Hand-over after the site visit: battery rail transfer cart

The customer moves machine parts between two workshop bays along an existing level track. Forklifts block the aisle, so they want a flat powered cart on rails, with an operator walking beside it. We expect to sell about 60 a year. It is a middle-priced product.

**Load and size**
- Payload is 2 t, set down by crane. It sometimes lands on one foot about 100 mm square, and often towards one end or corner. Its centre stays inside the four wheels.
- Platform at least 2.7 x 1.7 m; whole cart within 3.5 x 2.2 m.
- Platform no more than 500 mm above the rail.
- Track gauge is 1,435 mm. Keep 40 mm clear above rail level between the rails, and 20 mm outside them.
- Their crane puts the cart on the track in slings; no more than 2.5 t empty.

**Duty**
- 20 to 30 m/min with full load, both ways.
- 2.5 km on one charge.
- Stops within 0.5 m with full load, and holds when power fails.
- A dead cart must be towable, with nobody under it while it moves.

**Site**
- Indoors, 0 to 40 °C, with grinding dust.
- The 24 V charger stays on the wall. The cart must not drive while plugged in.
- There is no pit. Batteries are changed on the track with a pallet truck, and the electrics must be reachable there too.
- The operator needs an emergency stop in the hand and another on the cart. People nearby need a light and a sound.

**Our shop**
We are a steel fabricator with our own machining. The lathe takes work up to 1,000 mm long and 300 mm in diameter. We don't want fitters shimming wheels into line on every cart.

## Design

**What the loads come to**

I budget 2,000 kg for the empty cart, so 4,000 kg rolls.
- One corner: 2,000 + 500 kg = 24.5 kN on one wheel.
- One spot: 19.6 kN on 100 x 100 mm of deck.
- Rolling: at 2% resistance, 4,000 x 9.81 x 0.02 = 785 N.
- Least grip: with the payload over the other axle, the driven axle keeps about 1,000 kg.

**Decisions**

1. **A 12 mm deck on a close grid, without hatches.** The deck is 3,100 x 1,950 mm in S235. Stringers at 306 mm and cross channels at 520 mm divide it into panels. Taken as simply supported, a panel under the spot load sees about 65 x 2.5 = 160 MPa, where 65 is 3P/(2πt²). A 10 mm plate would reach about 235 MPa, its yield. Battery hatches would cut the plate where loads land, so there are none. Its only holes, four of 22 mm, lie beside the side webs with a lifting boss under each.

2. **Two side beams over the wheels.** Webs 12 mm thick stand at 836 mm from the centreline, outside the wheels. They are deep between the wheels and shallow above them, which keeps the deck 450 mm over the rail. With the payload at mid-span of one beam, its bottom flange pulls 19.6 kN x 2,120 / 4 / 358 = 29 kN, or 27 MPa. Over the battery doorway the far web is only 113 mm deep, less 25 mm at a vent. Built in at both ends and without the deck's help, that strip bends by 19.6 kN x 494 mm / 8 / 15,500 mm³ = 78 MPa. The four deep cross channels, 280 x 84 x 10 mm, see 25 MPa with the payload at mid-span.

3. **Through axles, spliced in the middle.** Four stub axles would need two bearings each and supports inside the rails. A through axle needs two bearings in all and keeps its wheels turning together, but it is 1,693 mm long and the lathe takes 1,000. Each axle is therefore two C45 halves, pressed and keyed into a muff 110 x 200 mm. With the payload over one axle, the 72 mm splice bends by 14.7 kN x 87.5 mm / 36,600 mm³ = 35 MPa. A rubbing flange raises that to an estimated 55, against 83 that it bears for good. With the payload over one wheel, the 50 mm journal sees 150 MPa at its fillet, against 225.

4. **Wheels to the lathe's limit.** The tread is 270 mm and the flange 300 mm, the largest the lathe swings. That leaves no turning stock on the flange's rim, and the rough casting wouldn't swing, so the foundry turns that rim to size before it delivers. The flanges leave 13 mm of play in the gauge. Wheels are cast 42CrMo4 with hardened treads.

5. **Machine the frame instead of shimming.** Each spherical roller bearing, 50 x 90 x 23 mm, sits in a cast housing with two feet at right angles. The feet bear on pads in a bent seat plate. All eight pads are welded on 5 mm too thick, then milled and drilled in one set-up. That squares the axles and levels the wheels.

6. **A reducer that hangs on the axle.** A chain would run open in grinding dust and need tensioning. A worm at this ratio, at perhaps 60% efficiency, gives under 200 N m and resists towing. Three spur stages in oil give 88/20 x 78/19 x 48/17 = 51. A torque arm with a rubber bush, 365 mm from the axle, stops the case turning. The case leans up 15° and has flats 85 mm from the axle, which leaves 50 mm over the rail.

7. **Drive axle: need against supply.**
   - Need: 785 N x 0.135 m = 106 N m.
   - Motor: 1 kW at 1,500 rpm gives 6.37 N m; x 51 x 0.85 = 276 N m, or 2.0 kN at the treads.
   - Grip: at a friction of 0.1, the lightly loaded driven axle passes 0.98 kN, enough to roll the cart.
   - Structure: the brake's 14 N m becomes 714 N m at the axle. That puts 9.6 kN on the worst third-shaft bearing, rated 27 kN static, 3.8 kN on the worst second-shaft bearing, rated 6.55, and 714 / 0.365 = 2.0 kN on the torque arm.

8. **A spring brake on the motor.** It closes without power, and its 14 N m exceeds the motor's peak of 12.7. For towing, a hand screw locks the release open while the cart stands chocked. A switch on the release opens the stop chain, so the cart cannot drive with its brake locked off. Grinding dust would get to the disc through the brake's gap and along its shaft, so a rubber ring closes the one and a seal, 19 x 35 x 7 mm, the other.

9. **Batteries through the side.** Two 12 V, 180 Ah blocks lie side by side in the middle bay. A bolted door covers an opening 494 mm wide in the far web. Each 55 kg block slides over the sill onto a pallet truck. Vents under the deck let gas out.

10. **Controls in a drawer.** The control box slides 277 mm out of the front end after two bolts are undone. Cable loops lie in a tray over the front axle, so the plugs stay in. The stops on the panel and the hand control, the charging plug's pilot switch and the motor's heat switch share one chain.

11. **Cables kept off moving parts.** Power cables of 16 mm² and the charging socket's pilot lead run down the left, the other signal cables down the right, through grommets and rubber-lined clips. The motor draws about 50 A running and 100 A starting, so the box has a slow 80 A fuse.

12. **Bosses to lift by, lugs to tow by.** The edges of the deck and end plates would cut a sling laid round the frame. Four swivel eyes therefore screw through the deck into M20 bosses, 50 x 50 x 40 mm, beside the side webs. If only two of the four legs carry the 2,000 kg, at 45°, each boss is pulled up by 9.8 kN and each eye by 13.9. A boss's two upright welds, 4 x 40 mm each, would bear that alone at 119 MPa. The eyes are rated for 1.5 t at any angle, with 45 mm screws, and the legs must be at least 1.6 m long. The eyes come out before a payload is set down. For towing, a 12 mm lug hangs under each end of the deck, on the left, clear of the drawer. Its 26 mm hole takes the pin of a forked, rigid bar. At 2 kN, over twice the 785 N that the loaded cart needs to roll, it bends by 11 MPa. Eyes and bar are to be supplied with the cart; they aren't in the model yet.

**Bought parts:** motor, brake, fan and cowl, bearings, seals, keys, batteries, controller, contactor, switches, beacon, hand control, lifting eyes, towing bar, cables and fasteners.

**Making, at 60 a year**
- Frame plates: laser cut, some bent; no press tools. Edges that hands meet are broken.
- Channels, flanges, pads and bosses: sawn from stock.
- Wheels, housings and reducer case: sand cast, then machined. Draft and milling stock are allowed for. The wheels come with their flange rims turned.
- Axles: turned, with ground seats.
- Gears and pinion shafts: 16MnCr5, turned, hobbed, case-hardened and ground.
- Case halves: their dowel holes are reamed through both together, so they stay a pair.

**Assembly**
1. Lay the deck face down. Weld on webs, lifting bosses, grid, end plates, seats, skirts and towing lugs.
2. Mill and drill the pads, drill the torque lugs in the same set-up, and paint.
3. Fit grommets, harness and clips while the frame lies open.
4. Set the four shafts in mesh, slip them into one case half and close it. Bolt on torque arm, motor and brake.
5. Press on muffs, wheels and bearings; bolt both wheelsets into their seats and pin the torque arm.
6. Slide in the wired control box, then plug it in and fit the beacon from the open underside. Turn the cart over.
7. Fit holder and hand control, then the batteries and their door.

**Check against the brief**

| Target | Verdict |
|---|---|
| 2 t, also on one foot | Met by calculation for a gentle set-down; proof load needed |
| Platform and overall size | Met: 3.10 x 1.95 m, with every fitting inside the deck's outline |
| Height up to 500 mm | Met: 450 |
| 1,435 mm gauge | Met: 13 mm play |
| Clearance 40 and 20 mm | Met: 50 between the rails, 25 at the seat toes |
| Up to 2.5 t empty | Estimated 2.0 t; to be weighed |
| Lifting in slings | Not shown yet: four screw-in eyes on the deck keep the slings off its edges, but on two legs each takes 1.4 t of its rated 1.5, at an estimated weight; the cart must be weighed before its first lift, and above 2.1 t it needs stronger eyes; to be tested |
| 20 to 30 m/min | 25 at rated motor speed; laden speed to be tested |
| 2.5 km a charge | At 50 A and 60% of 180 Ah: 2.2 h, 3.2 km; to be tested |
| Stop in 0.5 m | 346 J / 0.98 kN = 0.35 m at 25 m/min, friction 0.1 and worst load place, plus the roll before the brake bites; at 0.42 m/s that leaves relays and brake 0.35 s, and their delay has to be worked out; to be tested |
| Holds without power | Met: on level track the spring brake holds against any push up to the driven wheels' grip, 0.98 kN |
| Towable | Met: the release locks open, and each end has a lug for a rigid bar |
| 24 V charging, no driving on charge | Met: the plug opens the pilot switch in the stop chain |
| Service without a pit | Met for batteries and fuses; missed for contactor, relays and plugs, which stay under the deck's edge with the drawer out, so it must slide right off its rails onto a pallet truck, on longer cable loops; the loops' length and their room in the tray have to be worked out, and then tested with the access |
| Two stops, light and sound | Stops and sound met; light missed in part: it hangs at one front corner, where a wheel hides it from behind and the control box from the far side; a second one must hang at the far rear corner, and its lead's way through the clips, its plug and its wiring have to be worked out |
| Dust, 0 to 40 °C | Missed in part: bearings, gears and brake are sealed, the control box is not; it needs closed corners and a gasketed lid of its own, which slides out with it, and the height for that lid and a way to shed the heat have to be worked out; dust in box and brake and motor and box heating to be tested |
| Lathe limits, no shims | Met: 847 mm halves, milled pads, and wheels that come with their 300 mm rims turned |
| Middle price | Not costed; parts and hours have to be added up before release |

**Trade-offs I accept**
- The deck has the thinnest margin, 160 MPa against a yield of 235, so the proof load should go there.
- The brake can slide the driven wheels, so friction sets the stopping distance.
- The seat toes sit low, and debris beside the rail will find them first.
- A damaged case half means replacing the pair.

One risk I don't accept: there is no obstacle sensor or buffer; the operator must watch the track. That won't save someone who steps in: each end needs a safety scanner that opens the stop chain only while the cart drives its way, with a reach that covers the 0.35 m stop and the roll before the brake bites. That roll, and the scanner's type, place and wiring, have to be worked out.

The model below doesn't have the scanners, the second beacon, the lifting eyes and towing bar, the control box's own lid and closed corners, or the longer loops that let the box slide off its rails. It must not be released until it has them all.

design.py (build123d, millimetres) builds the pieces and their assembly, and ends with product, the parts list, where each made piece names the folder of its shop programs. Its other words: bodies: what moves as one, the first standing still; joins: how the copies of a body hold; joints: a tree, each at 0 in the pose drawn; couples: gears, screws, belts and cables; rolls: how it runs on the floor; cables: drawn only; order: each copy with the way it comes from, and how far; show: about six seconds of the product at work; along: threaded on before the wire is fixed; carries: the load of its use; yearly: how many are made in a year; spec: the ratings, loads, sizes and flows of such a product; drives: what moves each axis; tools: tool points with their payload; tolerances: datums, sizes and fits that matter, by piece. Part 1 of 4:

FILE: design.py
"""2 t battery rail transfer cart. x runs across the track, y along it; the control box faces -y."""

import math

from build123d import *


BASE = (Align.CENTER, Align.CENTER, Align.MIN)
HANG = (Align.CENTER, Align.CENTER, Align.MAX)
SIDES = (1, -1)
CORNERS = ((1, -1), (-1, -1), (1, 1), (-1, 1))  # front right, front left, rear right, rear left
CLEAR = {4: 4.5, 5: 5.5, 6: 6.6, 8: 9, 12: 13.5, 16: 18}  # clearance holes by thread
PITCH = {4: 0.7, 5: 0.8, 6: 1, 8: 1.25, 12: 1.75, 16: 2}
EDGE_BREAK = 0.5  # at 45 degrees on the cut edges that a hand meets; small plates are tumbled instead

# Track and wheels
GAUGE, FLANGE_PLAY = 1435, 13
TREAD_D, TREAD_W, FLANGE_T = 270, 75, 22
FLANGE_D = 300  # the most that the lathe swings; the foundry turns this rim to size before it delivers
FLANGE_LAND = 15
RIM_D, HUB_D, DISH, BACK_DISH = 214, 108, 25, 12
WHEELBASE = 2120
WHEEL_W = FLANGE_T + TREAD_W
WHEEL_X = (GAUGE - FLANGE_PLAY) / 2 - FLANGE_T
AXLE_Y, AXLE_Z = WHEELBASE / 2, FLANGE_D / 2

# Deck, skirts and end plates
DECK_L, DECK_W, DECK_HEIGHT, LIP = 3100, 1950, 450, 5
DECK_T = 12  # for a load that the crane lands on one spot
DECK_Z = AXLE_Z - TREAD_D / 2 + DECK_HEIGHT
UNDER = DECK_Z - DECK_T
SKIRT = (100, 48, 6)  # channel: depth, flange, wall
SKIRT_X, SKIRT_Z = DECK_W / 2 - LIP, UNDER - SKIRT[0]
END_T, END_Z = 12, 335
END_Y = DECK_L / 2 - LIP - END_T  # inner face
LOBE_X = (425, 578, 890)

# Side beams and bearing seats
BEAM_X, BEAM_W, WEB_T, BEAM_Z, BEAM_FLANGE_T = 836, 90, 12, 95, 12
WEB_X = BEAM_X + WEB_T / 2  # outer face
SEAT, SEAT_T, SEAT_R, TOE_Z = 100, 12, 20, 40  # SEAT: from the axle to both faces
SEAT_Y, SEAT_Z = AXLE_Y - SEAT, AXLE_Z + SEAT
BEAM_END = SEAT_Y - SEAT_T
WINDOW_W, WINDOW_H = 84, 60
PAD_L, PAD_W, PAD_T, PAD_EDGE = 150, 70, 10, 17
RIB_T, RIB_Y, RIB_TOP_X, SHELF_Z, GUSSET_L = 10, 780, 955, 172, 120

# Lifting eyes screw through the deck into four bosses, each in the corner between deck and web. A lug under each end takes the pin of a towing bar
LIFT_BOSS, LIFT_THREAD, LIFT_HOLE, LIFT_Y = (50, 50, 40), 20, 22, 700
LIFT_AT = [(sx * (BEAM_X - WEB_T / 2 - LIFT_BOSS[0] / 2), sy * LIFT_Y) for sx, sy in CORNERS]
TOW_X, TOW_L, TOW_DROP, TOW_R, TOW_T, TOW_HOLE = -380, 120, 163, 32, 12, 26  # TOW_DROP: from the deck's underside to the pin

# Grid under the deck
CROSS, CROSS_Y = (280, 84, 10), (260, 780)
LIGHT, LIGHT_Y = (120, 53, 6), 1300
CROSS_L, CROSS_Z = 2 * BEAM_X - WEB_T, UNDER - CROSS[0]
BAY = CROSS_Y[1] - CROSS_Y[0]
STRINGER_H, STRINGER_T, STRINGER_PITCH = 100, 12, 306
STRINGER_X = [k * STRINGER_PITCH for k in range(-2, 3)]
SNIPE = 15  # the corner cut off a stringer for the channel's fillet
CROSS_COPE, LIGHT_COPE = 20, 15  # under the tapered flanges of channels 28b and 12 to GB/T 706
RUN_X, RUN_Z, LAMP_RUN_Z = 400, 385, 395  # cable ways
CROSSING_Y, CROSSING_Z = 950, UNDER - STRINGER_H / 2  # the ways across the cart, clear of axles and wheels
GROMMET_D, GROMMET_BORE, SMALL_GROMMET_D, SMALL_GROMMET_BORE = 40, 32, 20, 12
LEAD_CROSSING_Y = CROSSING_Y - BAY  # the battery's way across the bay ahead of it

# Cable clips, each screwed to a boss on a stringer or a cross beam
CLIP_BOSS_D, CLIP_BOSS_L, CLIP_THREAD = 16, 75, 12
CLIP_W, CLIP_WALL, CLIP_LEG_T, CLIP_REACH, CLIP_HOLE = 12, 2.3, 1.6, 8, 5.3  # DIN 3016-1; CLIP_REACH: from the bundle to the screw
RUN_CLIP_Y = (885, 520, 0, -560)  # along both cable ways
MOTOR_CLIP_Y, LEAD_CLIP_X, LAMP_CLIP_Y, LAST_CLIP_Z = 1120, -725, -1080, 315

# Axles: two halves that butt in a muff, since the lathe takes 1000
# The splice has no shoulder: with the whole load over one axle and a flange rubbing, it bends by 55 MPa at most, against 83 that it bears for good
AXLE_D, WHEEL_SEAT, WHEEL_SEAT_R, JOURNAL, MUFF_SEAT = 75, 65, 2, 50, 72
JOURNAL_R = 5  # ground with the journal: with the whole load over one wheel it sees 150 MPa, against 225 that it bears for good
MUFF_D, MUFF_L, BLEND_Z, BLEND_R = 110, 200, (110, 125), 20  # a long blend joins seat and body beyond the muff's mouth
S6, K6, ROLLER_FIT = 0.06, 0.01, 0.02  # interference of the fits; the reducer's roller bearings sit on m5
SLIP, END_FLOAT = 0.03, 0.3  # play of a keyed slip fit, and of a shaft's outer rings between their shoulders
ROLLER_BEARING, RACEWAY_D = (JOURNAL, 90, 23), 82  # 22210
BEARING_X = BEAM_X - ROLLER_BEARING[2] / 2
AXLE_END = BEARING_X + ROLLER_BEARING[2] - 1
END_WASHER_D, END_WASHER_T, END_BOLT, END_THREAD = 62, 12, 12, 24
# DIN 6885 keys: width, height, length, depth in the shaft, depth in the hub
WHEEL_KEY, MUFF_KEY = (18, 11, 70, 7, 4.4), (20, 12, 56, 7.5, 4.9)
WHEEL_KEY_X, MUFF_KEY_X = WHEEL_X + WHEEL_W / 2, 40

# Bearing housings
HOUSING_D, HOUSING_W, FOOT, FOOT_T, LAND_DEPTH = 144, 64, SEAT - PAD_T, 21, 2
TOP_BOLT, SIDE_BOLT, BOLT_PITCH = 102, 92, 34
COVER_D, COVER_T, COVER_BOSS_D, COVER_BOSS_H, COVER_PCD, COVER_THREAD = 152, 7, 104, 3, 122, 16
SPIGOT_L, SPIGOT_BORE, GASKET_T = (HOUSING_W - ROLLER_BEARING[2]) / 2, 80, 0.5
NIPPLE_R = 26
COVER_FLOOR = 4  # room for the end bolt's head
LIP_SEAL = (60, 80, 8)  # its lip faces the wheel: it keeps dirt out, and lets old grease pass
SEAL_LEAD_D, SEAL_LEAD_L = 57, 4  # the spacer's lead-in for the lip

# Reducer, 51 to 1. Its x runs from the axle to the motor, its z across the cart from the case's joint
REDUCER_X, LEAN = 300, 15
STAGES = ((1.25, 20, 88), (1.5, 19, 78), (3, 17, 48))  # module, pinion, gear
PINION_Z = ((42, 68), (4, 38), (-70, -18))
GEAR_Z = ((44, 66), (6, 36), (-68, -24))  # the teeth
GEAR_HUB_Z, GEAR_HUB_D, GEAR_HUB_R = ((38, 66), (-18, 36), (-68, -2)), (44, 64, 112), 2  # each hub stands out on one side
# The gears are pressed on, H7/s6. At its loosest each fit holds 1.7 times the brake's torque or more, and the keys alone would bear it at 101, 111 and 89 MPa
GEAR_BORE, GEAR_FIT, BACKLASH = (24, 40, 78), (0.03, 0.04, S6), 0.1
GEAR_SEAT = [bore + fit for bore, fit in zip(GEAR_BORE, GEAR_FIT)]
GEAR_KEY, GEAR_KEY_Z = ((8, 7, 25, 4, 3.3), (12, 8, 50, 5, 3.3), (22, 14, 63, 9, 5.4)), [sum(hub) / 2 for hub in GEAR_HUB_Z]
CIRCLIP = ((22.9, 1.2, 3, 4.4), (37.5, 1.75, 4.4, 6))  # DIN 471: groove, thickness, width, lug
THIRD_X, SECOND_X, INPUT_X = (sum(m * (a + b) / 2 for m, a, b in STAGES[k:]) for k in (2, 1, 0))
RATIO = math.prod(b / a for _, a, b in STAGES)
# The brake puts 9.6 kN on a roller bearing of the third shaft, whose static rating is 27, and 3.8 kN on a 6303 of the second, whose rating is 6.55
B6007, B6203, B6303, NJ205, B6915 = (35, 62, 14), (17, 40, 12), (17, 47, 14), (25, 52, 15), (75, 105, 16)
NJ_RACE_D, NJ_RIB_D, NJ_RIB_W = 31.5, (34.7, 43.8), 3  # inner raceway, and the ribs of both rings
INPUT_SEAL, AXLE_SEAL, TRACK = (35, 52, 7), (75, 95, 10), 0.15  # a seal's track is so much under size, and the bearing slips over it
DRIVE_BODY, COLLAR_D, COLLAR_W, SHOULDER_D = 74.5, 84, 5, 81  # the gear stands against the collar, and the far bearing against the shoulder
NECK_D, NECK_END, NECK_R = 71, GEAR_Z[1][1] + 8, 3  # the axle's neck, which clears the second gear
ROOM_R, ROOM_H, WALL, FLOOR_T, CASE_H = (78, 86), 74, 6, 10, 104
CASE_FLANGE_W, CASE_FLANGE_T, CASE_LOW, BOSS_R = 22, 14, 85, 64
GEAR_GAP = 3  # round the axle gear the cast wall is milled to this gap, in the set-up of the seats
CASE_SCREWS = [(x, s * y) for x, y in ((-82, 48), (80, 98), (165, 101), (255, 102), (330, 47)) for s in SIDES]
CASE_DOWELS, DOWEL_D = ((-95, 0), (INPUT_X + 103, 0)), 8
DRAIN_R, LEVEL_AT, BREATHER_AT, EAR_R, PLUG_PITCH = 63, (134, 21), (120, 62), 11, 1.5
# The breather closes the filler, and the drain lies right under the axle. The level plug keeps the oil 50 over the axle, where the balls of all bearings dip
CASE_PLUGS = [BREATHER_AT, tuple(Vector(DRAIN_R, 0).rotate(Axis.Z, -90 - LEAN))[:2], LEVEL_AT]
SPOT_D, SPOT_Z, CASE_THREAD = 16, 12, 18
ARM_T, EYE_X, EYE_R, BUSH, LUG_T = 20, 365, 34, (16, 40, 32), 10
LUG_HOLE = BUSH[0] + 0.5
ALONG = Vector(0, math.cos(math.radians(LEAN)), math.sin(math.radians(LEAN)))
REDUCER = Plane((REDUCER_X, AXLE_Y, AXLE_Z), x_dir=ALONG, z_dir=(1, 0, 0)).location
EYE = (REDUCER * Pos(EYE_X, 0, CASE_H + ARM_T / 2)).position

# Motor with its 130 flange and 19 x 40 shaft, brake, fan and cowl
MOTOR_FLANGE, MOTOR_FLANGE_T, MOTOR_PCD, MOTOR_SPIGOT, MOTOR_RECESS = 130, 14, 145, 110, 4
MOTOR_D, MOTOR_L, SHIELD_D, MOTOR_SHAFT, MOTOR_SHAFT_L = 124, 270, 128, 19, 40
MOTOR_KEY, MOTOR_KEY_Z, BRAKE_KEY = (6, 6, 28, 3.5, 2.8), 20, (6, 6, 20, 3.5, 2.8)
MOTOR_BOX_Z, MOTOR_LEAD_Y = -150, 85
BRAKE_D, BRAKE_L, BRAKE_PCD, BRAKE_DISC, BRAKE_PLATE, BRAKE_GAP, BRAKE_HUB = 128, 48.4, 112, 9, 7, 0.2, 34
BRAKE_SEAL, DUST_RING = (MOTOR_SHAFT, BRAKE_HUB + 1, 7), (1.5, -6, 22)  # DUST_RING: its wall, and where it starts and ends
BRAKE_LEAD_Z, FAN_Z, FAN_H, FAN_D = 26, 58, 18, 136
COWL_D, COWL_L, COWL_LAP, COWL_T = 150, 138, 50, 1.5  # it stands off on three lugs and blows along the ribs through 38 cm2
SHIELD_L, COWL_LUG_W = 28, 14
FAN_SEAT, FAN_FLAT, FAN_CLIP = 16, 7, (15.2, 1, 2.2, 3.7)
# The brake's hand release. For towing, its lock screw is run in by hand up to its nut: it swings the lever 6 degrees and holds it there
LEVER_ANGLE, LEVER_Z, LEVER_D, LEVER_L, LEVER_SLOT = 120, 34, 10, 155, (11.5, 43)  # the cowl's slot: width, and the middle of its end
YOKE_R, YOKE_T, YOKE_W, YOKE_PIN = 66, 4, 14, 8
LOCK_R, LOCK_Z, LOCK_LUG, LOCK_L, LOCK_GAP, LOCK_HEAD = 110, 17, (20, 8), 30, 2, (30, 6)  # lug and knurled head: diameter, height
MOTOR_BOLTS = [(sx * MOTOR_PCD / 8**0.5, sy * MOTOR_PCD / 8**0.5) for sx, sy in CORNERS]

# Battery: two blocks lie side by side in the middle bay, and slide out through a door in the far web, terminals first
BLOCK, BLOCK_GAP, BLOCK_FRONT = (530, 209, 220), 5, -745
POST_Y, POST_Z, POST_H, POST_THREAD, POST_COLLAR = 55, 190, 15, 16, 28
BLOCK_Z, BLOCK_X = BEAM_Z + BEAM_FLANGE_T, BLOCK_FRONT + BLOCK[0] / 2  # the tray is level with the bottom flange, which is the door's sill
TRAY_Y, TRAY_HALF, TRAY_T, TRAY_R, TRAY_STOP = 227, 310, 6, 8, (10, 420, 60)
TRAY_X = (BEAM_W / 2 - BEAM_X, BLOCK_FRONT + BLOCK[0] + 25)
CLAMP_BAR, CLAMP_Y, CLAMP_Z, CLAMP_LUG = (484, 50, 10), 230, 205, (45, 50, 10)
SPONGE, SQUEEZED = (420, CLAMP_BAR[1], 12), 8  # the pad takes up the blocks' uneven lengths
CLAMP_X = BLOCK_FRONT - SQUEEZED
DOORWAY_W, DOORWAY_TOP, DOORWAY_R = 494, 340, 20
DOOR_W, DOOR_Z, DOOR_T = 620, (117, 350), 3  # air comes in under its edge
DOOR_BOLTS = [(s * 295, z) for s in SIDES for z in (140, 325)]
# Gas leaves along the deck's underside, by 40 cm2 of notches in the stringers and the far web, and of holes in the far skirt
VENT_DEPTH, VENT_R = 25, 10
WEB_VENTS = (60, 140, 3)  # width, pitch, number
STRINGER_VENT = 90  # off each upper corner, where a stringer bends least
SKIRT_VENT_D, SKIRT_VENT_PITCH, SKIRT_VENTS, SKIRT_VENT_Z = 30, 70, 6, 418
POST_FUSE_Y, POST_FUSE_BAR, POST_FUSE_H, POST_STUD_H = (-33, -67), 3, 13, 12  # main lead and charging lead
LEAD_X, LEAD_Z = 775, 248  # where the battery's leads leave the bay
CHARGE_AT, CHARGE_D = (-540, 242), 30  # y and z on the far web

# Control box, measured from the middle of its underside. It is a drawer: it slides out on its rails from under a fixed lid, which holds it down
HANGER_W, HANGER_LEG, HANGER_Z, HANGER_CHAMFER, HANGER_T = 610, 55, 78, (95, 80), 8
HANGER_Y = (-1465, -1165)
HANGER_HAUNCH, HANGER_NOSE = 100, 50
BOX_RAIL, BOX_RAIL_X = (75, 50, 5), 280
BOX_W, BOX_H, BOX_FRONT, BOX_Z, SHEET, SHEET_R = 470, 200, -1478, 120, 2, 2
BOX_D, BOX_RELIEF, BOX_GAP = 350, 3, 0.5
BOX_Y = BOX_FRONT + BOX_D / 2
BOX = Pos(0, BOX_Y, BOX_Z)
PANEL_Z, METER_X, KEY_X, LAMP_X, STOP_X, KNOB_X = 115, -165, -95, 0, 95, 165
BUTTON_D, BUTTON_HOLE, METER_D, METER_BEZEL, KNOB_D, KNOB_OUT, KNOB_SCREW = 22, 22.5, 52, 60, 56, 66, 22
SOCKET_Z, SOCKET_D, SOCKET_IN, PLUG_L = 135, 20, 22, 58
POWER_X, SIGNAL_X = (-175, -135, -95, -10), (-52, 50, 100, 150, 200)  # motor, motor, minus, plus; charger's pilot, brake, motor's heat switch, pendant, beacon
LID_T, LID_R, LID_DROP, LID_PLAY = 3, 3, 32, 1
BOX_STOPS = [(s * 150, 128) for s in SIDES]  # screws under the floor, which meet the front hanger when the box is 277 out
PLATE, PLATE_Y, PLATE_Z = (410, 240, 5), 10, 10
STANDOFFS = [(sx * 192, PLATE_Y + sy * 108) for sx, sy in CORNERS]
GEAR_Z0, EAR_T = PLATE_Z + PLATE[2], 4  # the plate's face and the feet of the switchgear
CONTROLLER_AT, CONTROLLER, CONTROLLER_STUDS = (-115, -20), (160, 130, 55), (-60, -20, 20, 60)
FUSE_AT, CONTROL_FUSE_AT, CONTACTOR_AT = (POWER_X[3], -45), (60, -75), (160, 75)  # both fuses lie in front, clear of the deck when the box is out
RELAY_AT, STRIP_AT, POLES, POLE_PITCH = ((35, 82), (80, 82)), ((105, -24), (105, 10)), 12, 11
CONTROLLER_HOLES = [(sx * 72, sy * 57) for sx, sy in CORNERS]
FUSE_HOLES, CONTACTOR_HOLES, STRIP_HOLES = [(0, s * 52) for s in SIDES], [(s * 36, 0) for s in SIDES], [(s * 74, 0) for s in SIDES]
RELAY_HOLES, CONTROL_FUSE_HOLES = [(0, s * 36) for s in SIDES], [(0, s * 24) for s in SIDES]
SWITCHGEAR_SCREWS = [(x + u, y + v) for (x, y), holes in (
    (CONTROLLER_AT, CONTROLLER_HOLES), (FUSE_AT, FUSE_HOLES), (CONTACTOR_AT, CONTACTOR_HOLES), (STRIP_AT[0], STRIP_HOLES), (STRIP_AT[1], STRIP_HOLES),
    (RELAY_AT[0], RELAY_HOLES), (RELAY_AT[1], RELAY_HOLES), (CONTROL_FUSE_AT, CONTROL_FUSE_HOLES)) for u, v in holes]

# Cable tray over the front axle. The box's loops lie in it, and are drawn out over its apron
CABLE_TRAY_X, CABLE_TRAY_Z, CABLE_TRAY_H, CABLE_TRAY_T, CABLE_TRAY_R = 465, 227, 70, 3, 3  # its underside is 22 over the muff
CABLE_TRAY_L = -(BOX_FRONT + BOX_D) - CROSS_Y[1] - CROSS[2] - 3  # from the cross beam's web to just behind the box
APRON_X, APRON_H, CABLE_TRAY_RELIEF = BOX_W / 2, 25, 4

# Beacon and pendant holder
BEACON_X, BEACON_Y, BEACON_Z, BEACON_H, BEACON_D = 720, -1450, 300, 188, 124
BEACON_SCREW_X, BEACON_SCREW_Z = (680, 806), 362
BRACKET_T, BRACKET_R, BRACKET_L, BRACKET_W, BRACKET_TOP, BEACON_PCD, BEACON_THREAD = 4, 5, 145, 160, 380, 90, 14
BRACKET_X = sum(BEACON_SCREW_X) / 2
HOLDER_Y, HOLDER_L, HOLDER_D, HOLDER_Z, HOLDER_KNEE, HOLDER_LIP, HOLDER_TOP = 118, 325, 133, 118, 224, 282, 335
HOLDER_BOLT_PITCH, HOLDER_BOLT_Z, GLAND_AT, GLAND_THREAD = 260, 312, (-215, 378), (20, 1.5)
HOLDER_SLOPE = math.degrees(math.atan2(HOLDER_KNEE - HOLDER_Z, HOLDER_D))
PENDANT, PENDANT_R = (50, 220, 34), 6  # it passes between the holder's lip and the skirt as it lies

# Bent sections: the corners of the sheet's face, with the metal on their left
SEAT_PATH = ((AXLE_Y - END_Y, SEAT), (SEAT, SEAT), (SEAT, TOE_Z - AXLE_Z))
HOLDER_PATH = ((0, HOLDER_TOP), (0, HOLDER_Z), (HOLDER_D, HOLDER_KNEE), (HOLDER_D, HOLDER_LIP))
BRACKET_PATH = ((0, BRACKET_TOP), (0, BEACON_Z), (BRACKET_L, BEACON_Z))
TRAY_PATH = tuple((s * y, z - TRAY_T) for s in (-1, 1) for y, z in ((TRAY_Y, BLOCK_Z), (TRAY_Y, CROSS_Z), (TRAY_HALF, CROSS_Z))[::s])
LID_X, LID_Z = BOX_W / 2 + LID_PLAY, BOX_H + LID_PLAY
LID_PATH = ((-LID_X, LID_Z - LID_DROP), (-LID_X, LID_Z), (LID_X, LID_Z), (LID_X, LID_Z - LID_DROP))


# ---------------------------------------------------------------- shared features

def half_section(profile):
    """Half of a turned section from (diameter, z) corners; a third figure is a chamfer or, if negative, a radius."""
    with BuildSketch() as section:
        Polygon(*[(d / 2, z) for d, z, *_ in profile], align=None)
        for d, z, *edge in profile:
            for size in edge:
                (chamfer if size > 0 else fillet)(section.vertices().sort_by_distance((d / 2, z, 0))[0], abs(size))
    return section.sketch


def turned(profile):
    with BuildPart() as part:
        with BuildSketch(Plane.XZ):
            add(half_section(profile))
        revolve(axis=Axis.Z)
    return part.part


def ring(bore, outside, high, edge=0.5):
    return [(bore, 0, edge), (outside, 0, edge), (outside, high, edge), (bore, high, edge)]


def drill_point(d):
    """Length of the cone that a 140 degree drill leaves."""
    return d / 2 * math.tan(math.radians(20))


def tap_hole(d, deep):
    """What a blind tapped hole takes away below z = 0: the thread, and three pitches more of drilled hole."""
    core, floor = round(d - PITCH[d] + 0.01, 1), -deep - 3 * PITCH[d]
    return turned([(0, 0), (d, 0), (d, -deep), (core, -deep), (core, floor), (0, floor - drill_point(core))])


def key_seat(key, d, z):
    """Where a key lies in a shaft of diameter d, on its +x side."""
    return Plane((d / 2 - key[3], 0, z), x_dir=(0, 0, 1), z_dir=(1, 0, 0))


def shaft_keyway(key, d, z):
    with BuildPart() as slot:
        with BuildSketch(key_seat(key, d, z)):
            SlotOverall(key[2], key[0])
        extrude(amount=key[1])
    return slot.part


def hub_keyway(key, d, low, high):
    with BuildPart() as slot:
        with Locations((0, 0, low)):
            Box(d / 2 + key[4], key[0], high - low, align=(Align.MIN, Align.CENTER, Align.MIN))
    return slot.part


def tip_d(module, teeth):
    return module * (teeth + 2)


def spur_outline(module, teeth):
    """20 degree involute teeth, with a gap on +x."""
    pitch, angle = module * teeth / 2, math.radians(20)
    base, root, tip = pitch * math.cos(angle), pitch - 1.25 * module, pitch + module
    involute = lambda a: math.tan(a) - a
    half_gap = lambda r: (math.pi * module / 2 + BACKLASH) / 2 / pitch - involute(angle) + involute(math.acos(min(base / r, 1)))
    start = max(base, root)
    radii = [start + (tip - start) * (k / 5) ** 1.5 for k in range(6)]
    at = lambda r, a: Vector(r * math.cos(a), r * math.sin(a))
    edges = []
    for k in range(teeth):
        gap, after = (2 * math.pi * n / teeth for n in (k, k + 1))
        edges.append(Edge.make_three_point_arc(at(root, gap - half_gap(start)), at(root, gap), at(root, gap + half_gap(start))))
        for middle, way in ((gap, 1), (after, -1)):
            edges.append(Edge.make_spline([at(r, middle + way * half_gap(r)) for r in radii]))
            if start > root:
                edges.append(Edge.make_line(*(at(r, middle + way * half_gap(start)) for r in (root, start))))
        edges.append(Edge.make_three_point_arc(at(tip, gap + half_gap(tip)), at(tip, (gap + after) / 2), at(tip, after - half_gap(tip))))
    return Face(Wire(edges))


def bent_section(path, t, r):
    """Section of a sheet t thick that lies left of the path, bent to an inside radius r."""
    points = [Vector(p) for p in path]
    ways = [(b - a).normalized() for a, b in zip(points, points[1:])]
    lefts = [Vector(-w.Y, w.X) for w in ways]
    mitres = [lefts[0], *((a + b) / (1 + a.dot(b)) for a, b in zip(lefts, lefts[1:])), lefts[-1]]
    other = [p + m * t for p, m in zip(points, mitres)]
    with BuildSketch() as section:
        Polygon(*points, *other[::-1], align=None)
        for p, q, a, b in zip(points[1:], other[1:], ways, ways[1:]):
            inside, outside = (q, p) if a.cross(b).Z > 0 else (p, q)
            fillet(section.vertices().sort_by_distance(inside)[0], r)
            fillet(section.vertices().sort_by_distance(outside)[0], r + t)
    return section.sketch


def mirrored(half):
    """A whole outline from its right half."""
    return [*half, *((-x, y) for x, y in half[::-1])]


def plate(outline, t, free=()):
    """free: runs of the outline that take no weld, and are broken on both faces."""
    with BuildPart() as part:
        with BuildSketch():
            Polygon(*outline, align=None)
        extrude(amount=t, dir=(0, 0, 1))
        if free:
            middles = [(Vector(a) + b) / 2 + (0, 0, z) for run in free for a, b in zip(run, run[1:]) for z in (0, t)]
            chamfer([part.edges().sort_by_distance(middle)[0] for middle in middles], EDGE_BREAK)
    return part.part


def channel(size, length):
    """Rolled channel along z, its back on y = 0. The flanges' taper and fillets are left off"""
    depth, flange, wall = size
    with BuildPart() as part:
        with BuildSketch():
            Rectangle(depth, flange, align=(Align.CENTER, Align.MIN))
            with Locations((0, wall)):
                Rectangle(depth - 2 * wall, flange, align=(Align.CENTER, Align.MIN), mode=Mode.SUBTRACT)
        extrude(amount=length / 2, both=True)
    return part.part


def angle_bar(size, length):
    """Rolled angle along z, its heel on the axis."""
    w, h, wall = size
    with BuildPart() as part:
        with BuildSketch():
            Polygon((0, 0), (w, 0), (w, wall), (wall, wall), (wall, h), (0, h), align=None)
        extrude(amount=length / 2, both=True)
    return part.part


# ---------------------------------------------------------------- frame

def make_deck_plate():
    with BuildPart() as deck:
        with BuildSketch():
            RectangleRounded(DECK_W, DECK_L, LIP)
        extrude(amount=DECK_T)
        chamfer(deck.edges().filter_by(Plane.XY), EDGE_BREAK)
        with Locations([(x, y, DECK_T) for x, y in LIFT_AT]):
            CounterSinkHole(LIFT_HOLE / 2, LIFT_HOLE / 2 + EDGE_BREAK, DECK_T, 90)
    return deck.part


def web_outline():
    """Deep between the bearing seats, shallow over the wheels, with a window for each pair of upper nuts."""
    shelf, low = SEAT_Z + SEAT_T, BEAM_Z + BEAM_FLANGE_T
    with BuildSketch() as web:
        Polygon(*mirrored([(BEAM_END, low), (BEAM_END, shelf), (END_Y, shelf), (END_Y, UNDER)]), align=None)
        fillet([web.vertices().sort_by_distance((s * BEAM_END, shelf, 0))[0] for s in SIDES], SEAT_R + SEAT_T)
        with Locations([(s * (AXLE_Y + TOP_BOLT), shelf) for s in SIDES]):
            RectangleRounded(WINDOW_W, 2 * WINDOW_H, 8, mode=Mode.SUBTRACT)
    return web.sketch


HOLDER_BOLTS = [(HOLDER_Y + s * HOLDER_BOLT_PITCH / 2, HOLDER_BOLT_Z) for s in SIDES]


def make_right_web():
    with BuildPart() as web:
        extrude(web_outline(), WEB_T, dir=(0, 0, 1))
        with Locations(HOLDER_BOLTS):
            Hole(8 / 2)
        with Locations(GLAND_AT):
            Hole(GLAND_THREAD[0] / 2)  # M20 x 1.5 for the pendant's gland
    return web.part


def vent_notches(wide, pitch, count):
    """Along an upper edge on y = 0."""
    with BuildSketch() as notches, GridLocations(pitch, 0, count, 1):
        RectangleRounded(wide, 2 * VENT_DEPTH, VENT_R)
    return notches.sketch


def make_left_web():
    """With the battery's doorway, and vents over it."""
    with BuildPart() as web:
        with BuildSketch():
            add(web_outline())
            with Locations((0, BLOCK_Z)):
                RectangleRounded(DOORWAY_W, 2 * (DOORWAY_TOP - BLOCK_Z), DOORWAY_R, mode=Mode.SUBTRACT)
            with Locations((0, UNDER)):
                add(vent_notches(*WEB_VENTS), mode=Mode.SUBTRACT)
        extrude(amount=WEB_T, dir=(0, 0, 1))
        with Locations(CHARGE_AT):
            Hole(CHARGE_D / 2 + 0.25)
        with Locations(DOOR_BOLTS):
            Hole(8 / 2)
    return web.part


END_OUTLINE = mirrored([(SKIRT_X, UNDER), (SKIRT_X, SKIRT_Z), (LOBE_X[2], SEAT_Z), (LOBE_X[1], SEAT_Z), (LOBE_X[0], END_Z)])[::-1]


def make_rear_plate():
    """With lobes before the wheels."""
    return plate(END_OUTLINE, END_T, free=[END_OUTLINE])


def make_front_plate():
    with BuildPart() as front:
        add(make_rear_plate())
        with Locations([(x, BEACON_SCREW_Z) for x in BEACON_SCREW_X]):
            Hole(CLEAR[6] / 2)
    return front.part


def make_skirt():
    return channel(SKIRT, 2 * END_Y)


SKIRT_HOLES = [(SKIRT_VENT_Z - UNDER + SKIRT[0] / 2, 0, (k - (SKIRT_VENTS - 1) / 2) * SKIRT_VENT_PITCH) for k in range(SKIRT_VENTS)]


def make_vented_skirt():
    with BuildPart() as skirt:
        add(make_skirt())
        with Locations(SKIRT_HOLES), Locations(Plane.XZ):
            CounterSinkHole(SKIRT_VENT_D / 2, SKIRT_VENT_D / 2 + EDGE_BREAK, SKIRT[2], 90)
    return skirt.part


def make_bottom_flange():
    with BuildPart() as flange:
        Box(BEAM_W, 2 * BEAM_END, BEAM_FLANGE_T, align=BASE)
    return flange.part


def housing_bolts(top, side):
    """The four bolts' places about the axle: on a level face at the height top, and on an upright one at side."""
    return [*(Plane((-TOP_BOLT, top, s * BOLT_PITCH / 2), x_dir=(1, 0, 0), z_dir=(0, 1, 0)).location for s in SIDES),
            *(Plane((side, -SIDE_BOLT, s * BOLT_PITCH / 2), x_dir=(0, 1, 0), z_dir=(1, 0, 0)).location for s in SIDES)]


def make_seat_plate():
    with BuildPart() as seat:
        extrude(bent_section(SEAT_PATH, SEAT_T, SEAT_R), BEAM_W / 2, both=True)
        chamfer(seat.edges().filter_by(Plane.XY) + seat.edges().filter_by(Axis.Z).group_by(Axis.Y)[0], EDGE_BREAK)
        with Locations(housing_bolts(SEAT, SEAT)):
            Cylinder(CLEAR[16] / 2, SEAT_T, align=BASE, mode=Mode.SUBTRACT)
    return seat.part


PAD_HOLES = [(0, s * BOLT_PITCH / 2) for s in SIDES]


def make_bearing_pad():
    """All eight are welded on 5 too thick, and milled and drilled in one set-up of the finished frame: that brings the axles square and the wheels into one plane."""
    with BuildPart() as pad:
        with Locations((-PAD_EDGE, 0)):
            Box(PAD_L, PAD_W, PAD_T, align=(Align.MIN, Align.CENTER, Align.MIN))
        with Locations(PAD_HOLES):
            Hole(CLEAR[16] / 2)
    return pad.part


RIB_FOOT_Z, RIB_NECK = BEAM_Z + BEAM_FLANGE_T, SKIRT_X - SKIRT[1] - WEB_X
RIB_SLOPE = [((BEAM_W - WEB_T) / 2, RIB_FOOT_Z), (RIB_TOP_X - WEB_X, SKIRT_Z)]
RIB_OUTLINE = [(0, RIB_FOOT_Z), *RIB_SLOPE, (RIB_NECK, SKIRT_Z), (RIB_NECK, UNDER), (0, UNDER)]


def make_upright_rib():
    return plate(RIB_OUTLINE, RIB_T, free=[RIB_SLOPE])


def make_shelf_rib():
    with BuildPart() as rib:
        Box((BEAM_W - WEB_T) / 2, BEAM_END - RIB_Y - RIB_T, RIB_T, align=BASE)
    return rib.part


def make_toe_gusset():
    return plate([(0, BEAM_Z), (0, TOE_Z), (6, TOE_Z), (GUSSET_L, BEAM_Z - 6), (GUSSET_L, BEAM_Z)], RIB_T)


# A cross beam's x points up, and its y away from the middle of the cart
CROSS_HOLES = [(RUN_Z - UNDER + CROSS[0] / 2, 0, s * RUN_X) for s in SIDES]
LEAD_HOLES = [(LEAD_Z - UNDER + CROSS[0] / 2, 0, s * LEAD_X) for s in SIDES]
LIGHT_HOLES = [(LAMP_RUN_Z - UNDER + LIGHT[0] / 2, 0, s * BEACON_X) for s in SIDES]


def make_cross_beam():
    with BuildPart() as beam:
        add(channel(CROSS, CROSS_L))
        with Locations(CROSS_HOLES):
            Cylinder(GROMMET_D / 2, 2 * CROSS[2], rotation=(90, 0, 0), mode=Mode.SUBTRACT)
    return beam.part


def make_battery_beam():
    with BuildPart() as beam:
        add(make_cross_beam())
        with Locations(LEAD_HOLES):
            Cylinder(GROMMET_D / 2, 2 * CROSS[2], rotation=(90, 0, 0), mode=Mode.SUBTRACT)
    return beam.part


def make_light_beam():
    with BuildPart() as beam:
        add(channel(LIGHT, CROSS_L))
        with Locations(LIGHT_HOLES):
            Cylinder(SMALL_GROMMET_D / 2, 2 * LIGHT[2], rotation=(90, 0, 0), mode=Mode.SUBTRACT)
    return beam.part


def coped_stringer(beam, cope, length):
    """It reaches into the channel behind it, clear of the upper flange and its fillet."""
    heel, toe = beam[2], beam[1] + 3
    return plate([(heel, -STRINGER_H), (length, -STRINGER_H), (length, 0), (toe, 0), (toe, -cope), (heel + SNIPE, -cope), (heel, -cope - SNIPE)], STRINGER_T)


def make_middle_stringer():
    with BuildPart() as stringer:
        with BuildSketch():
            Rectangle(2 * CROSS_Y[0], STRINGER_H, align=(Align.CENTER, Align.MAX))
            add(vent_notches(2 * STRINGER_VENT, 2 * CROSS_Y[0], 2), mode=Mode.SUBTRACT)
        extrude(amount=STRINGER_T)
    return stringer.part


def make_bay_stringer():
    with BuildPart() as stringer:
        add(coped_stringer(CROSS, CROSS_COPE, BAY))
        with Locations((CROSSING_Y - CROSS_Y[1], CROSSING_Z - UNDER)):
            Hole(GROMMET_D / 2)
    return stringer.part


def make_end_stringer():
    return coped_stringer(LIGHT, LIGHT_COPE, END_Y - LIGHT_Y)


HANGER_X, HANGER_OPENING, HANGER_NOSE_Z = HANGER_W / 2, HANGER_W / 2 - HANGER_LEG, BOX_Z + LID_Z + LID_T
HANGER_OUTSIDE = mirrored([(HANGER_X, UNDER - STRINGER_H), (HANGER_X, HANGER_Z + HANGER_CHAMFER[1]), (HANGER_X - HANGER_CHAMFER[0], HANGER_Z)])[::-1]
HANGER_INSIDE = mirrored([(HANGER_OPENING - HANGER_HAUNCH, UNDER), (HANGER_OPENING - HANGER_NOSE, HANGER_NOSE_Z), (HANGER_OPENING, HANGER_NOSE_Z), (HANGER_OPENING, BOX_Z)])
HANGER_COPES = mirrored([(HANGER_X - STRINGER_T / 2 + 1, z) for z in (UNDER - STRINGER_H, UNDER)])
HANGER_OUTLINE = [*HANGER_OUTSIDE, *HANGER_COPES[:2], *HANGER_INSIDE, *HANGER_COPES[2:]]


def make_box_hanger():
    """Its two noses carry the lid."""
    return plate(HANGER_OUTLINE, HANGER_T, free=[HANGER_OUTSIDE, HANGER_INSIDE])


BOX_RAIL_L = HANGER_Y[1] - HANGER_Y[0] - HANGER_T
BOX_RAIL_Y = (HANGER_Y[0] + HANGER_T + HANGER_Y[1]) / 2
BOX_SCREW_X, BOX_SCREW_Y = 218, 100  # the two bolts that lock the box in
BOX_SCREWS = [(s * BOX_SCREW_X, BOX_RAIL_Y - BOX_SCREW_Y - BOX_Y) for s in SIDES]
BOX_RAIL_HOLES = [(BOX_RAIL_X - BOX_SCREW_X, 0, s * BOX_SCREW_Y) for s in SIDES]  # one at each end, so that a rail suits either side


def make_box_rail():
    with BuildPart() as rail:
        add(angle_bar(BOX_RAIL, BOX_RAIL_L))
        with Locations(BOX_RAIL_HOLES):
            Cylinder(CLEAR[6] / 2, 2 * BOX_RAIL[2], rotation=(90, 0, 0), mode=Mode.SUBTRACT)
    return rail.part


def make_torque_lug():
    """Both are drilled in line after welding, in the set-up of the pads, so the bolt meets the bush without straining it."""
    top = UNDER - EYE.Z
    with BuildPart() as lug:
        with BuildSketch():
            Polygon((-30, 0), (30, 0), (90, top), (-45, top), align=None)
            Circle(30)
            Circle(LUG_HOLE / 2, mode=Mode.SUBTRACT)
        extrude(amount=LUG_T)
    return lug.part


def make_lifting_boss():
    """Its thread goes right through, so that dust falls out."""
    with BuildPart() as boss:
        Box(*LIFT_BOSS, align=HANG)
        Hole(LIFT_THREAD / 2)
    return boss.part


def make_towing_lug():
    """Its front edge stands against the end plate, and its hole lies below that plate's edge."""
    with BuildPart() as lug:
        with BuildSketch():
            Polygon((0, -TOW_DROP), (0, 0), (-TOW_L, 0), (-2 * TOW_R, -TOW_DROP), align=None)
            with Locations((-TOW_R, -TOW_DROP)):
                Circle(TOW_R)
                Circle(TOW_HOLE / 2, mode=Mode.SUBTRACT)
        extrude(amount=TOW_T)
    return lug.part


# ---------------------------------------------------------------- wheelsets

WHEEL = [(WHEEL_SEAT, 0, WHEEL_SEAT_R + 0.5), (HUB_D, 0), (HUB_D + 12, BACK_DISH, -6), (RIM_D - 12, BACK_DISH, -6), (RIM_D, 0), (FLANGE_D, 0, 1), (FLANGE_D, FLANGE_LAND, -3),
         (TREAD_D, FLANGE_T, -4), (TREAD_D, WHEEL_W, 1.5), (RIM_D, WHEEL_W), (RIM_D - 12, WHEEL_W - DISH, -8), (HUB_D + 12, WHEEL_W - DISH, -8),
         (HUB_D, WHEEL_W), (WHEEL_SEAT, WHEEL_W, 1)]


def make_wheel():
    with BuildPart() as wheel:
        add(turned(WHEEL))
        add(hub_keyway(WHEEL_KEY, WHEEL_SEAT, 0, WHEEL_W), mode=Mode.SUBTRACT)
    return wheel.part


# An axle's z runs outward from the middle of the cart
MUFF_END = [(0, 0), (MUFF_SEAT + S6, 0, 1.5), (MUFF_SEAT + S6, BLEND_Z[0], -BLEND_R)]
JOURNAL_X = WHEEL_X + WHEEL_W - 1
WHEEL_END = [(WHEEL_SEAT + S6, WHEEL_X, -WHEEL_SEAT_R), (WHEEL_SEAT + S6, JOURNAL_X, 1.5), (JOURNAL + K6, JOURNAL_X, -JOURNAL_R), (JOURNAL + K6, AXLE_END, 1), (0, AXLE_END)]
HALF_AXLE = [*MUFF_END, (AXLE_D, BLEND_Z[1]), (AXLE_D, WHEEL_X, 0.3), *WHEEL_END]
COLLAR_X = REDUCER_X + GEAR_HUB_Z[2][1]
NECK_X = (COLLAR_X + COLLAR_W, REDUCER_X + NECK_END)


def axle_journal(way):
    """From a bearing's shoulder outward: seat, seal track and body, each thinner than the last, so that a bearing grips only on its seat."""
    seat, track, bearing_end = B6915[0] + K6, AXLE_SEAL[0] - TRACK, ROOM_H + B6915[2]
    steps = ((seat, ROOM_H), (seat, bearing_end), (track, bearing_end + 1), (track, CASE_H + 6), (DRIVE_BODY, CASE_H + 8))
    return [(d, REDUCER_X + way * z) for d, z in steps][::way]


DRIVE_AXLE = [*MUFF_END, (DRIVE_BODY, BLEND_Z[1]), *axle_journal(-1), (GEAR_SEAT[2], REDUCER_X - ROOM_H, 0.5), (GEAR_SEAT[2], COLLAR_X), (COLLAR_D, COLLAR_X, 0.5),
              (COLLAR_D, NECK_X[0]), (NECK_D, NECK_X[0], -NECK_R), (NECK_D, NECK_X[1], -NECK_R), (SHOULDER_D, NECK_X[1]), (SHOULDER_D, REDUCER_X + ROOM_H, 0.5),
              *axle_journal(1), (DRIVE_BODY, WHEEL_X, 0.3), *WHEEL_END]


def keyed_axle(profile):
    with BuildPart() as axle:
        add(turned(profile))
        add([shaft_keyway(MUFF_KEY, MUFF_SEAT, MUFF_KEY_X), shaft_keyway(WHEEL_KEY, WHEEL_SEAT, WHEEL_KEY_X)], mode=Mode.SUBTRACT)
        with Locations((0, 0, AXLE_END)):
            add(tap_hole(END_BOLT, END_THREAD), mode=Mode.SUBTRACT)
    return axle.part


def make_half_axle():
    return keyed_axle(HALF_AXLE)


def make_drive_half_axle():
    with BuildPart() as axle:
        add(keyed_axle(DRIVE_AXLE))
        add(shaft_keyway(GEAR_KEY[2], GEAR_BORE[2], REDUCER_X + GEAR_KEY_Z[2]), mode=Mode.SUBTRACT)
    return axle.part


MUFF = ring(MUFF_SEAT, MUFF_D, MUFF_L, 1)


def make_axle_muff():
    with BuildPart() as muff:
        add(turned(MUFF))
        add(hub_keyway(MUFF_KEY, MUFF_SEAT, 0, MUFF_L), mode=Mode.SUBTRACT)
    return muff.part


SPACER_L, SPACER_COLLAR = BEARING_X - WHEEL_X - WHEEL_W, 6  # the collar bears on the wheel's hub, and its chamfer clears the journal's fillet
SEAL_SPACER = [(JOURNAL + 0.1, 0, JOURNAL_R - 1), (WHEEL_SEAT + 13, 0, 0.5), (WHEEL_SEAT + 13, SPACER_COLLAR, 0.5), (LIP_SEAL[0], SPACER_COLLAR), (LIP_SEAL[0], SPACER_L - SEAL_LEAD_L),
               (SEAL_LEAD_D, SPACER_L), (JOURNAL + 0.1, SPACER_L, 0.5)]
END_WASHER = ring(CLEAR[END_BOLT], END_WASHER_D, END_WASHER_T)


def make_seal_spacer():
    return turned(SEAL_SPACER)


def make_end_washer():
    return turned(END_WASHER)


def housing_outline(stock=0):
    """A barrel with one foot on top and one at its side. stock: on the feet, which are milled."""
    back, front, top, side, neck, corner = FOOT + stock, FOOT - FOOT_T - LAND_DEPTH, -TOP_BOLT - PAD_EDGE, -SIDE_BOLT - PAD_EDGE, 50, 48 - stock
    with BuildSketch() as outline:
        Circle(HOUSING_D / 2)
        Polygon((top, back), (top, front), (-neck, front), (-neck, 0), (0, -neck), (front, -neck), (front, side), (back, side), (back, corner), (corner, back), align=None)
        barrel = math.sqrt(HOUSING_D**2 / 4 - neck**2)
        fillet([outline.vertices().sort_by_distance((*p, 0))[0] for p in ((-neck, front), (-neck, barrel), (barrel, -neck), (front, -neck))], 7)
    return outline.sketch


COVER_SCREWS = [(sx * COVER_PCD / 8**0.5, sy * COVER_PCD / 8**0.5) for sx, sy in CORNERS]


def make_bearing_housing():
    bore = ROLLER_BEARING[1]
    with BuildPart() as housing:
        extrude(housing_outline(), HOUSING_W / 2, both=True)
        Hole(bore / 2)
        chamfer(housing.edges().filter_by(GeomType.CIRCLE).filter_by(lambda e: abs(e.radius - bore / 2) < 0.01), 1)
        with Locations(housing_bolts(FOOT, FOOT)):
            Cylinder(CLEAR[16] / 2, FOOT_T, align=HANG, mode=Mode.SUBTRACT)
        with Locations(housing_bolts(FOOT - FOOT_T, FOOT - FOOT_T)):  # milled lands for the bolts' heads
            Box(2 * PAD_EDGE, HOUSING_W, LAND_DEPTH, align=HANG, mode=Mode.SUBTRACT)
        for face in (Plane.XY, Plane.YX):
            with Locations(face.offset(HOUSING_W / 2)), Locations(COVER_SCREWS):
                add(tap_hole(8, COVER_THREAD), mode=Mode.SUBTRACT)
    return housing.part


# A cover's flange stands on z = 0, and its spigot reaches down to the bearing's outer ring
SPIGOT_D, OUTER_SPIGOT = ROLLER_BEARING[1] - 0.06, SPIGOT_L + GASKET_T - END_FLOAT
OUTER_COVER = [(0, COVER_FLOOR), (SPIGOT_BORE, COVER_FLOOR), (SPIGOT_BORE, -OUTER_SPIGOT, 0.5), (SPIGOT_D, -OUTER_SPIGOT, 1), (SPIGOT_D, 0), (COVER_D, 0, 0.5), (COVER_D, COVER_T, 1.5),
               (COVER_BOSS_D, COVER_T), (COVER_BOSS_D, COVER_T + COVER_BOSS_H, 2), (0, COVER_T + COVER_BOSS_H)]
INNER_COVER = [(LIP_SEAL[1], -SPIGOT_L, 0.5), (SPIGOT_D, -SPIGOT_L, 1), (SPIGOT_D, 0), (COVER_D, 0, 0.5), (COVER_D, COVER_T, 1), (LIP_SEAL[0] + 4, COVER_T, 0.5),
               (LIP_SEAL[0] + 4, COVER_T - 4), (LIP_SEAL[1], COVER_T - 4)]


def make_outer_cover():
    with BuildPart() as cover:
        add(turned(OUTER_COVER))
        with Locations(COVER_SCREWS):
            Hole(CLEAR[8] / 2)
        with Locations((NIPPLE_R, 0)):
            Hole(6 / 2)
    return cover.part


def make_inner_cover():
    with BuildPart() as cover:
        add(turned(INNER_COVER))
        with Locations(COVER_SCREWS):
            Hole(CLEAR[8] / 2)
    return cover.part


def make_cover_gasket():
    with BuildPart() as gasket:
        with BuildSketch():
            Circle(HOUSING_D / 2)
            Circle(ROLLER_BEARING[1] / 2 + 0.25, mode=Mode.SUBTRACT)
            with Locations(COVER_SCREWS):
                Circle(CLEAR[8] / 2, mode=Mode.SUBTRACT)
        extrude(amount=GASKET_T)
    return gasket.part


# ---------------------------------------------------------------- reducer

def case_outline(grow):
    """Two arcs, about the axle and about the input shaft, and their tangents."""
    a, b = (r + grow for r in ROOM_R)
    sine = (b - a) / INPUT_X
    cosine = math.sqrt(1 - sine**2)
    with BuildSketch() as outline:
        with BuildLine():
            near = ThreePointArc((-a * sine, a * cosine), (-a, 0), (-a * sine, -a * cosine))
            far = ThreePointArc((INPUT_X - b * sine, -b * cosine), (INPUT_X + b, 0), (INPUT_X - b * sine, b * cosine))
            Line(near @ 1, far @ 0)
            Line(far @ 1, near @ 0)
        make_face()
    return outline.sketch


def boss_outline():
    """One raised strip for the bearings, with ears for the motor's screws and the oil plugs."""
    with BuildSketch() as outline:
        Circle(BOSS_R)
        with Locations((INPUT_X / 2, 0)):
            Rectangle(INPUT_X, 102)
        with Locations((INPUT_X, 0)):
            Circle(BOSS_R)
            with PolarLocations(MOTOR_PCD / 2 - 8, 4, 45):
                SlotCenterToCenter(16, 20)
        with Locations(CASE_PLUGS[1]):
            Circle(EAR_R)
        with Locations((BREATHER_AT[0], BREATHER_AT[1] / 2)):
            SlotCenterToCenter(BREATHER_AT[1], 2 * EAR_R, rotation=90)
        corners = [v for v in outline.vertices() if abs(abs(v.Y) - 51) < 0.01 or any(abs((Vector(v) - (x, 0)).length - BOSS_R) < 0.01 for x in (0, INPUT_X))]
        fillet(corners, 3)
    return outline.sketch


def case_room(stock=0):
    with BuildPart() as room:
        with BuildSketch(Plane.XY.offset(-stock)):
            add(case_outline(0))
        extrude(amount=ROOM_H + stock, taper=1.5)
        fillet(room.edges().group_by(Axis.Z)[-1], 4)
    return room.part

def case_body(stock=0):
    """The outside of either half, its joint on z = 0. stock: on the joint and on the bosses."""
    roof = ROOM_H + FLOOR_T
    with BuildPart() as case:
        extrude(case_outline(WALL), roof, taper=1)
        fillet(case.edges().group_by(Axis.Z)[-1], 5)
        with BuildSketch(Plane.XY.offset(-stock)):
            add(case_outline(WALL + CASE_FLANGE_W))
            for s in SIDES:  # flats, for the clearance above the rails
                with Locations(Rot(0, 0, s * (90 + LEAN)) * Pos(CASE_LOW, 0)):
                    Rectangle(60, 400, align=(Align.MIN, Align.CENTER), mode=Mode.SUBTRACT)
        extrude(amount=CASE_FLANGE_T + stock, taper=1)
        with BuildSketch(Plane.XY.offset(roof)):
            add(boss_outline())
        extrude(amount=CASE_H + stock - roof, taper=1)
        for level in (CASE_FLANGE_T, roof):
            fillet(case.faces().filter_by(Plane.XY).sort_by(lambda f: abs(f.center().Z - level))[0].inner_wires()[0].edges(), 2.5)
    return case.part


def case_seats(motor_side):
    """For each shaft: its x, the bearing, and the seal if the shaft comes out."""
    return [(0, B6915, AXLE_SEAL), (THIRD_X, NJ205, None), (SECOND_X, B6303, None), (INPUT_X, B6007, INPUT_SEAL) if motor_side else (INPUT_X, B6203, None)]


def seat_steps(bearing, seal, motor_side):
    """The shoulder's z, and the diameter and end of the bore behind it."""
    shoulder = ROOM_H + bearing[2] + END_FLOAT * motor_side
    return (shoulder, seal[1], CASE_H) if seal else (shoulder, bearing[1] - 8, shoulder + 2)


def bored_case(motor_side):
    """The halves close metal on metal, on a film of flange sealant that is not drawn"""
    with BuildPart() as case:
        add(case_body())
        chamfer(case.edges().group_by(Axis.Z)[-1], EDGE_BREAK)
        add(case_room(), mode=Mode.SUBTRACT)
        for x, bearing, seal in case_seats(motor_side):
            seat, (shoulder, d, end) = bearing[1], seat_steps(bearing, seal, motor_side)  # H7
            with Locations((x, 0)):
                add(turned([(0, ROOM_H), (seat + 1, ROOM_H), (seat, ROOM_H + 0.5), (seat, shoulder), (d, shoulder), (d, end), (0, end)]), mode=Mode.SUBTRACT)
        with Locations(CASE_DOWELS):
            Hole(DOWEL_D / 2)  # H7, reamed through both halves together
        with Locations((INPUT_X, 0, CASE_H)), Locations(MOTOR_BOLTS):
            add(tap_hole(8, CASE_THREAD), mode=Mode.SUBTRACT)
    return case.part


GEAR_ROOM = (tip_d(*STAGES[2][::2]) + 2 * GEAR_GAP, 2 - GEAR_Z[2][0])  # diameter and depth


def make_motor_case():
    with BuildPart() as case:
        add(bored_case(True))
        Cylinder(GEAR_ROOM[0] / 2, GEAR_ROOM[1], align=BASE, mode=Mode.SUBTRACT)
        with Locations((INPUT_X, 0, CASE_H)):
            Cylinder(MOTOR_SPIGOT / 2, MOTOR_RECESS, align=HANG, mode=Mode.SUBTRACT)
        with Locations((0, 0, SPOT_Z)), Locations(CASE_SCREWS):
            Cylinder(SPOT_D / 2, CASE_FLANGE_T - SPOT_Z + 1, align=BASE, mode=Mode.SUBTRACT)
            Cylinder(CLEAR[8] / 2, SPOT_Z, align=HANG, mode=Mode.SUBTRACT)
    return case.part


def make_arm_case():
    with BuildPart() as case:
        add(bored_case(False))
        with Locations(CASE_SCREWS):
            Cylinder(8 / 2, CASE_FLANGE_T, align=BASE, mode=Mode.SUBTRACT)
        with Locations(CASE_PLUGS):
            Hole(12 / 2)
    return case.part


def gear_blank(stage):
    module, _, teeth = STAGES[stage]
    (low, high), (start, end), bore, hub, tip = GEAR_Z[stage], GEAR_HUB_Z[stage], GEAR_BORE[stage], GEAR_HUB_D[stage], tip_d(module, teeth)
    below = [(hub, start, 0.5), (hub, low, -GEAR_HUB_R)] if start < low else []
    above = [(hub, high, -GEAR_HUB_R), (hub, end, 0.5)] if end > high else []
    return [(bore, start, 0.5), *below, (tip, low), (tip, high), *above, (bore, end, 0.5)]


def spur_gear(stage):
    """Keyways have the small corner radius of DIN 6885, and tooth roots that of the hob; both are drawn sharp"""
    (module, _, teeth), (low, high) = STAGES[stage], GEAR_Z[stage]
    with BuildPart() as gear:
        add(turned(gear_blank(stage)))
        with BuildSketch(Plane.XY.offset(low)):
            Circle(tip_d(module, teeth))
            Circle(GEAR_HUB_D[stage] / 2 + 2 * GEAR_HUB_R, mode=Mode.SUBTRACT)
        extrude(amount=high - low, mode=Mode.SUBTRACT)
        with BuildSketch(Plane.XY.offset(low)):
            add(spur_outline(module, teeth))
            Circle(GEAR_HUB_D[stage] / 2, mode=Mode.SUBTRACT)
        extrude(amount=high - low)
        add(hub_keyway(GEAR_KEY[stage], GEAR_BORE[stage], *GEAR_HUB_Z[stage]), mode=Mode.SUBTRACT)
    return gear.part


def make_first_gear():
    return spur_gear(0)


def make_second_gear():
    return spur_gear(1)


def make_axle_gear():
    return spur_gear(2)


def pinion_blank(stage):
    return [(tip_d(*STAGES[stage][:2]), z) for z in PINION_Z[stage]]


def gear_seat(stage):
    """From the pinion's face to the far side of the circlip's groove."""
    d, (low, high), (groove, t, *_) = GEAR_SEAT[stage], GEAR_HUB_Z[stage], CIRCLIP[stage]
    return [(d, low), (d, high), (groove, high), (groove, high + t + 0.1), (d, high + t + 0.1)]


def journal_d(bearing):
    return bearing[0] + (ROLLER_FIT if bearing == NJ205 else K6)


def journal(bearing, way):
    """From the shoulder to the shaft's end, or back."""
    d, end = journal_d(bearing), way * (ROOM_H + bearing[2])
    return [(d, way * ROOM_H), (d, end, 0.5), (0, end)][::way]


INPUT_END, INPUT_NECK, INPUT_NECK_R, INPUT_COLLAR, INPUT_BORE_L = 2 - CASE_H, 21, 2, (41, 26 - ROOM_H), 44
INPUT_KEYWAY = (INPUT_END, MOTOR_KEY_Z + MOTOR_KEY[2] / 2 + 2 - CASE_H)
RUN_OUT_D, RUN_OUT_Z = 26, (INPUT_KEYWAY[1], INPUT_KEYWAY[1] + 8)  # the slotting tool and its chips run out into this groove
INPUT_TRACK_Z = -ROOM_H - B6007[2]
INPUT_SHAFT = [(MOTOR_SHAFT, INPUT_END, 0.5), (INPUT_SEAL[0] - TRACK, INPUT_END, 1), (INPUT_SEAL[0] - TRACK, INPUT_TRACK_Z - 1), (B6007[0] + K6, INPUT_TRACK_Z), (B6007[0] + K6, -ROOM_H),
               (INPUT_COLLAR[0], -ROOM_H, 0.5), (*INPUT_COLLAR, 1), (INPUT_NECK, INPUT_COLLAR[1], -INPUT_NECK_R), (INPUT_NECK, PINION_Z[0][0]), *pinion_blank(0),
               (INPUT_NECK, PINION_Z[0][1]), (INPUT_NECK, ROOM_H, 0.3), *journal(B6203, 1), (0, INPUT_END + INPUT_BORE_L + drill_point(MOTOR_SHAFT)), (MOTOR_SHAFT, INPUT_END + INPUT_BORE_L),
               (MOTOR_SHAFT, RUN_OUT_Z[1]), (RUN_OUT_D, RUN_OUT_Z[1]), (RUN_OUT_D, RUN_OUT_Z[0]), (MOTOR_SHAFT, RUN_OUT_Z[0])]
SECOND_NECK, THIRD_NECK, THIRD_NECK_Z = 24, 30, GEAR_Z[0][0] - 1  # the third shaft's neck clears the first gear
SECOND_SHAFT = [*journal(B6303, -1), (SECOND_NECK, -ROOM_H, 0.3), (SECOND_NECK, PINION_Z[1][0]), *pinion_blank(1), *gear_seat(0), (GEAR_SEAT[0], ROOM_H, 0.5), *journal(B6303, 1)]
THIRD_SHAFT = [*journal(NJ205, -1), (THIRD_NECK, -ROOM_H, 0.3), (THIRD_NECK, PINION_Z[2][0]), *pinion_blank(2), *gear_seat(1), (GEAR_SEAT[1], THIRD_NECK_Z, 0.5),
               (THIRD_NECK, THIRD_NECK_Z), (THIRD_NECK, ROOM_H, 0.3), *journal(NJ205, 1)]
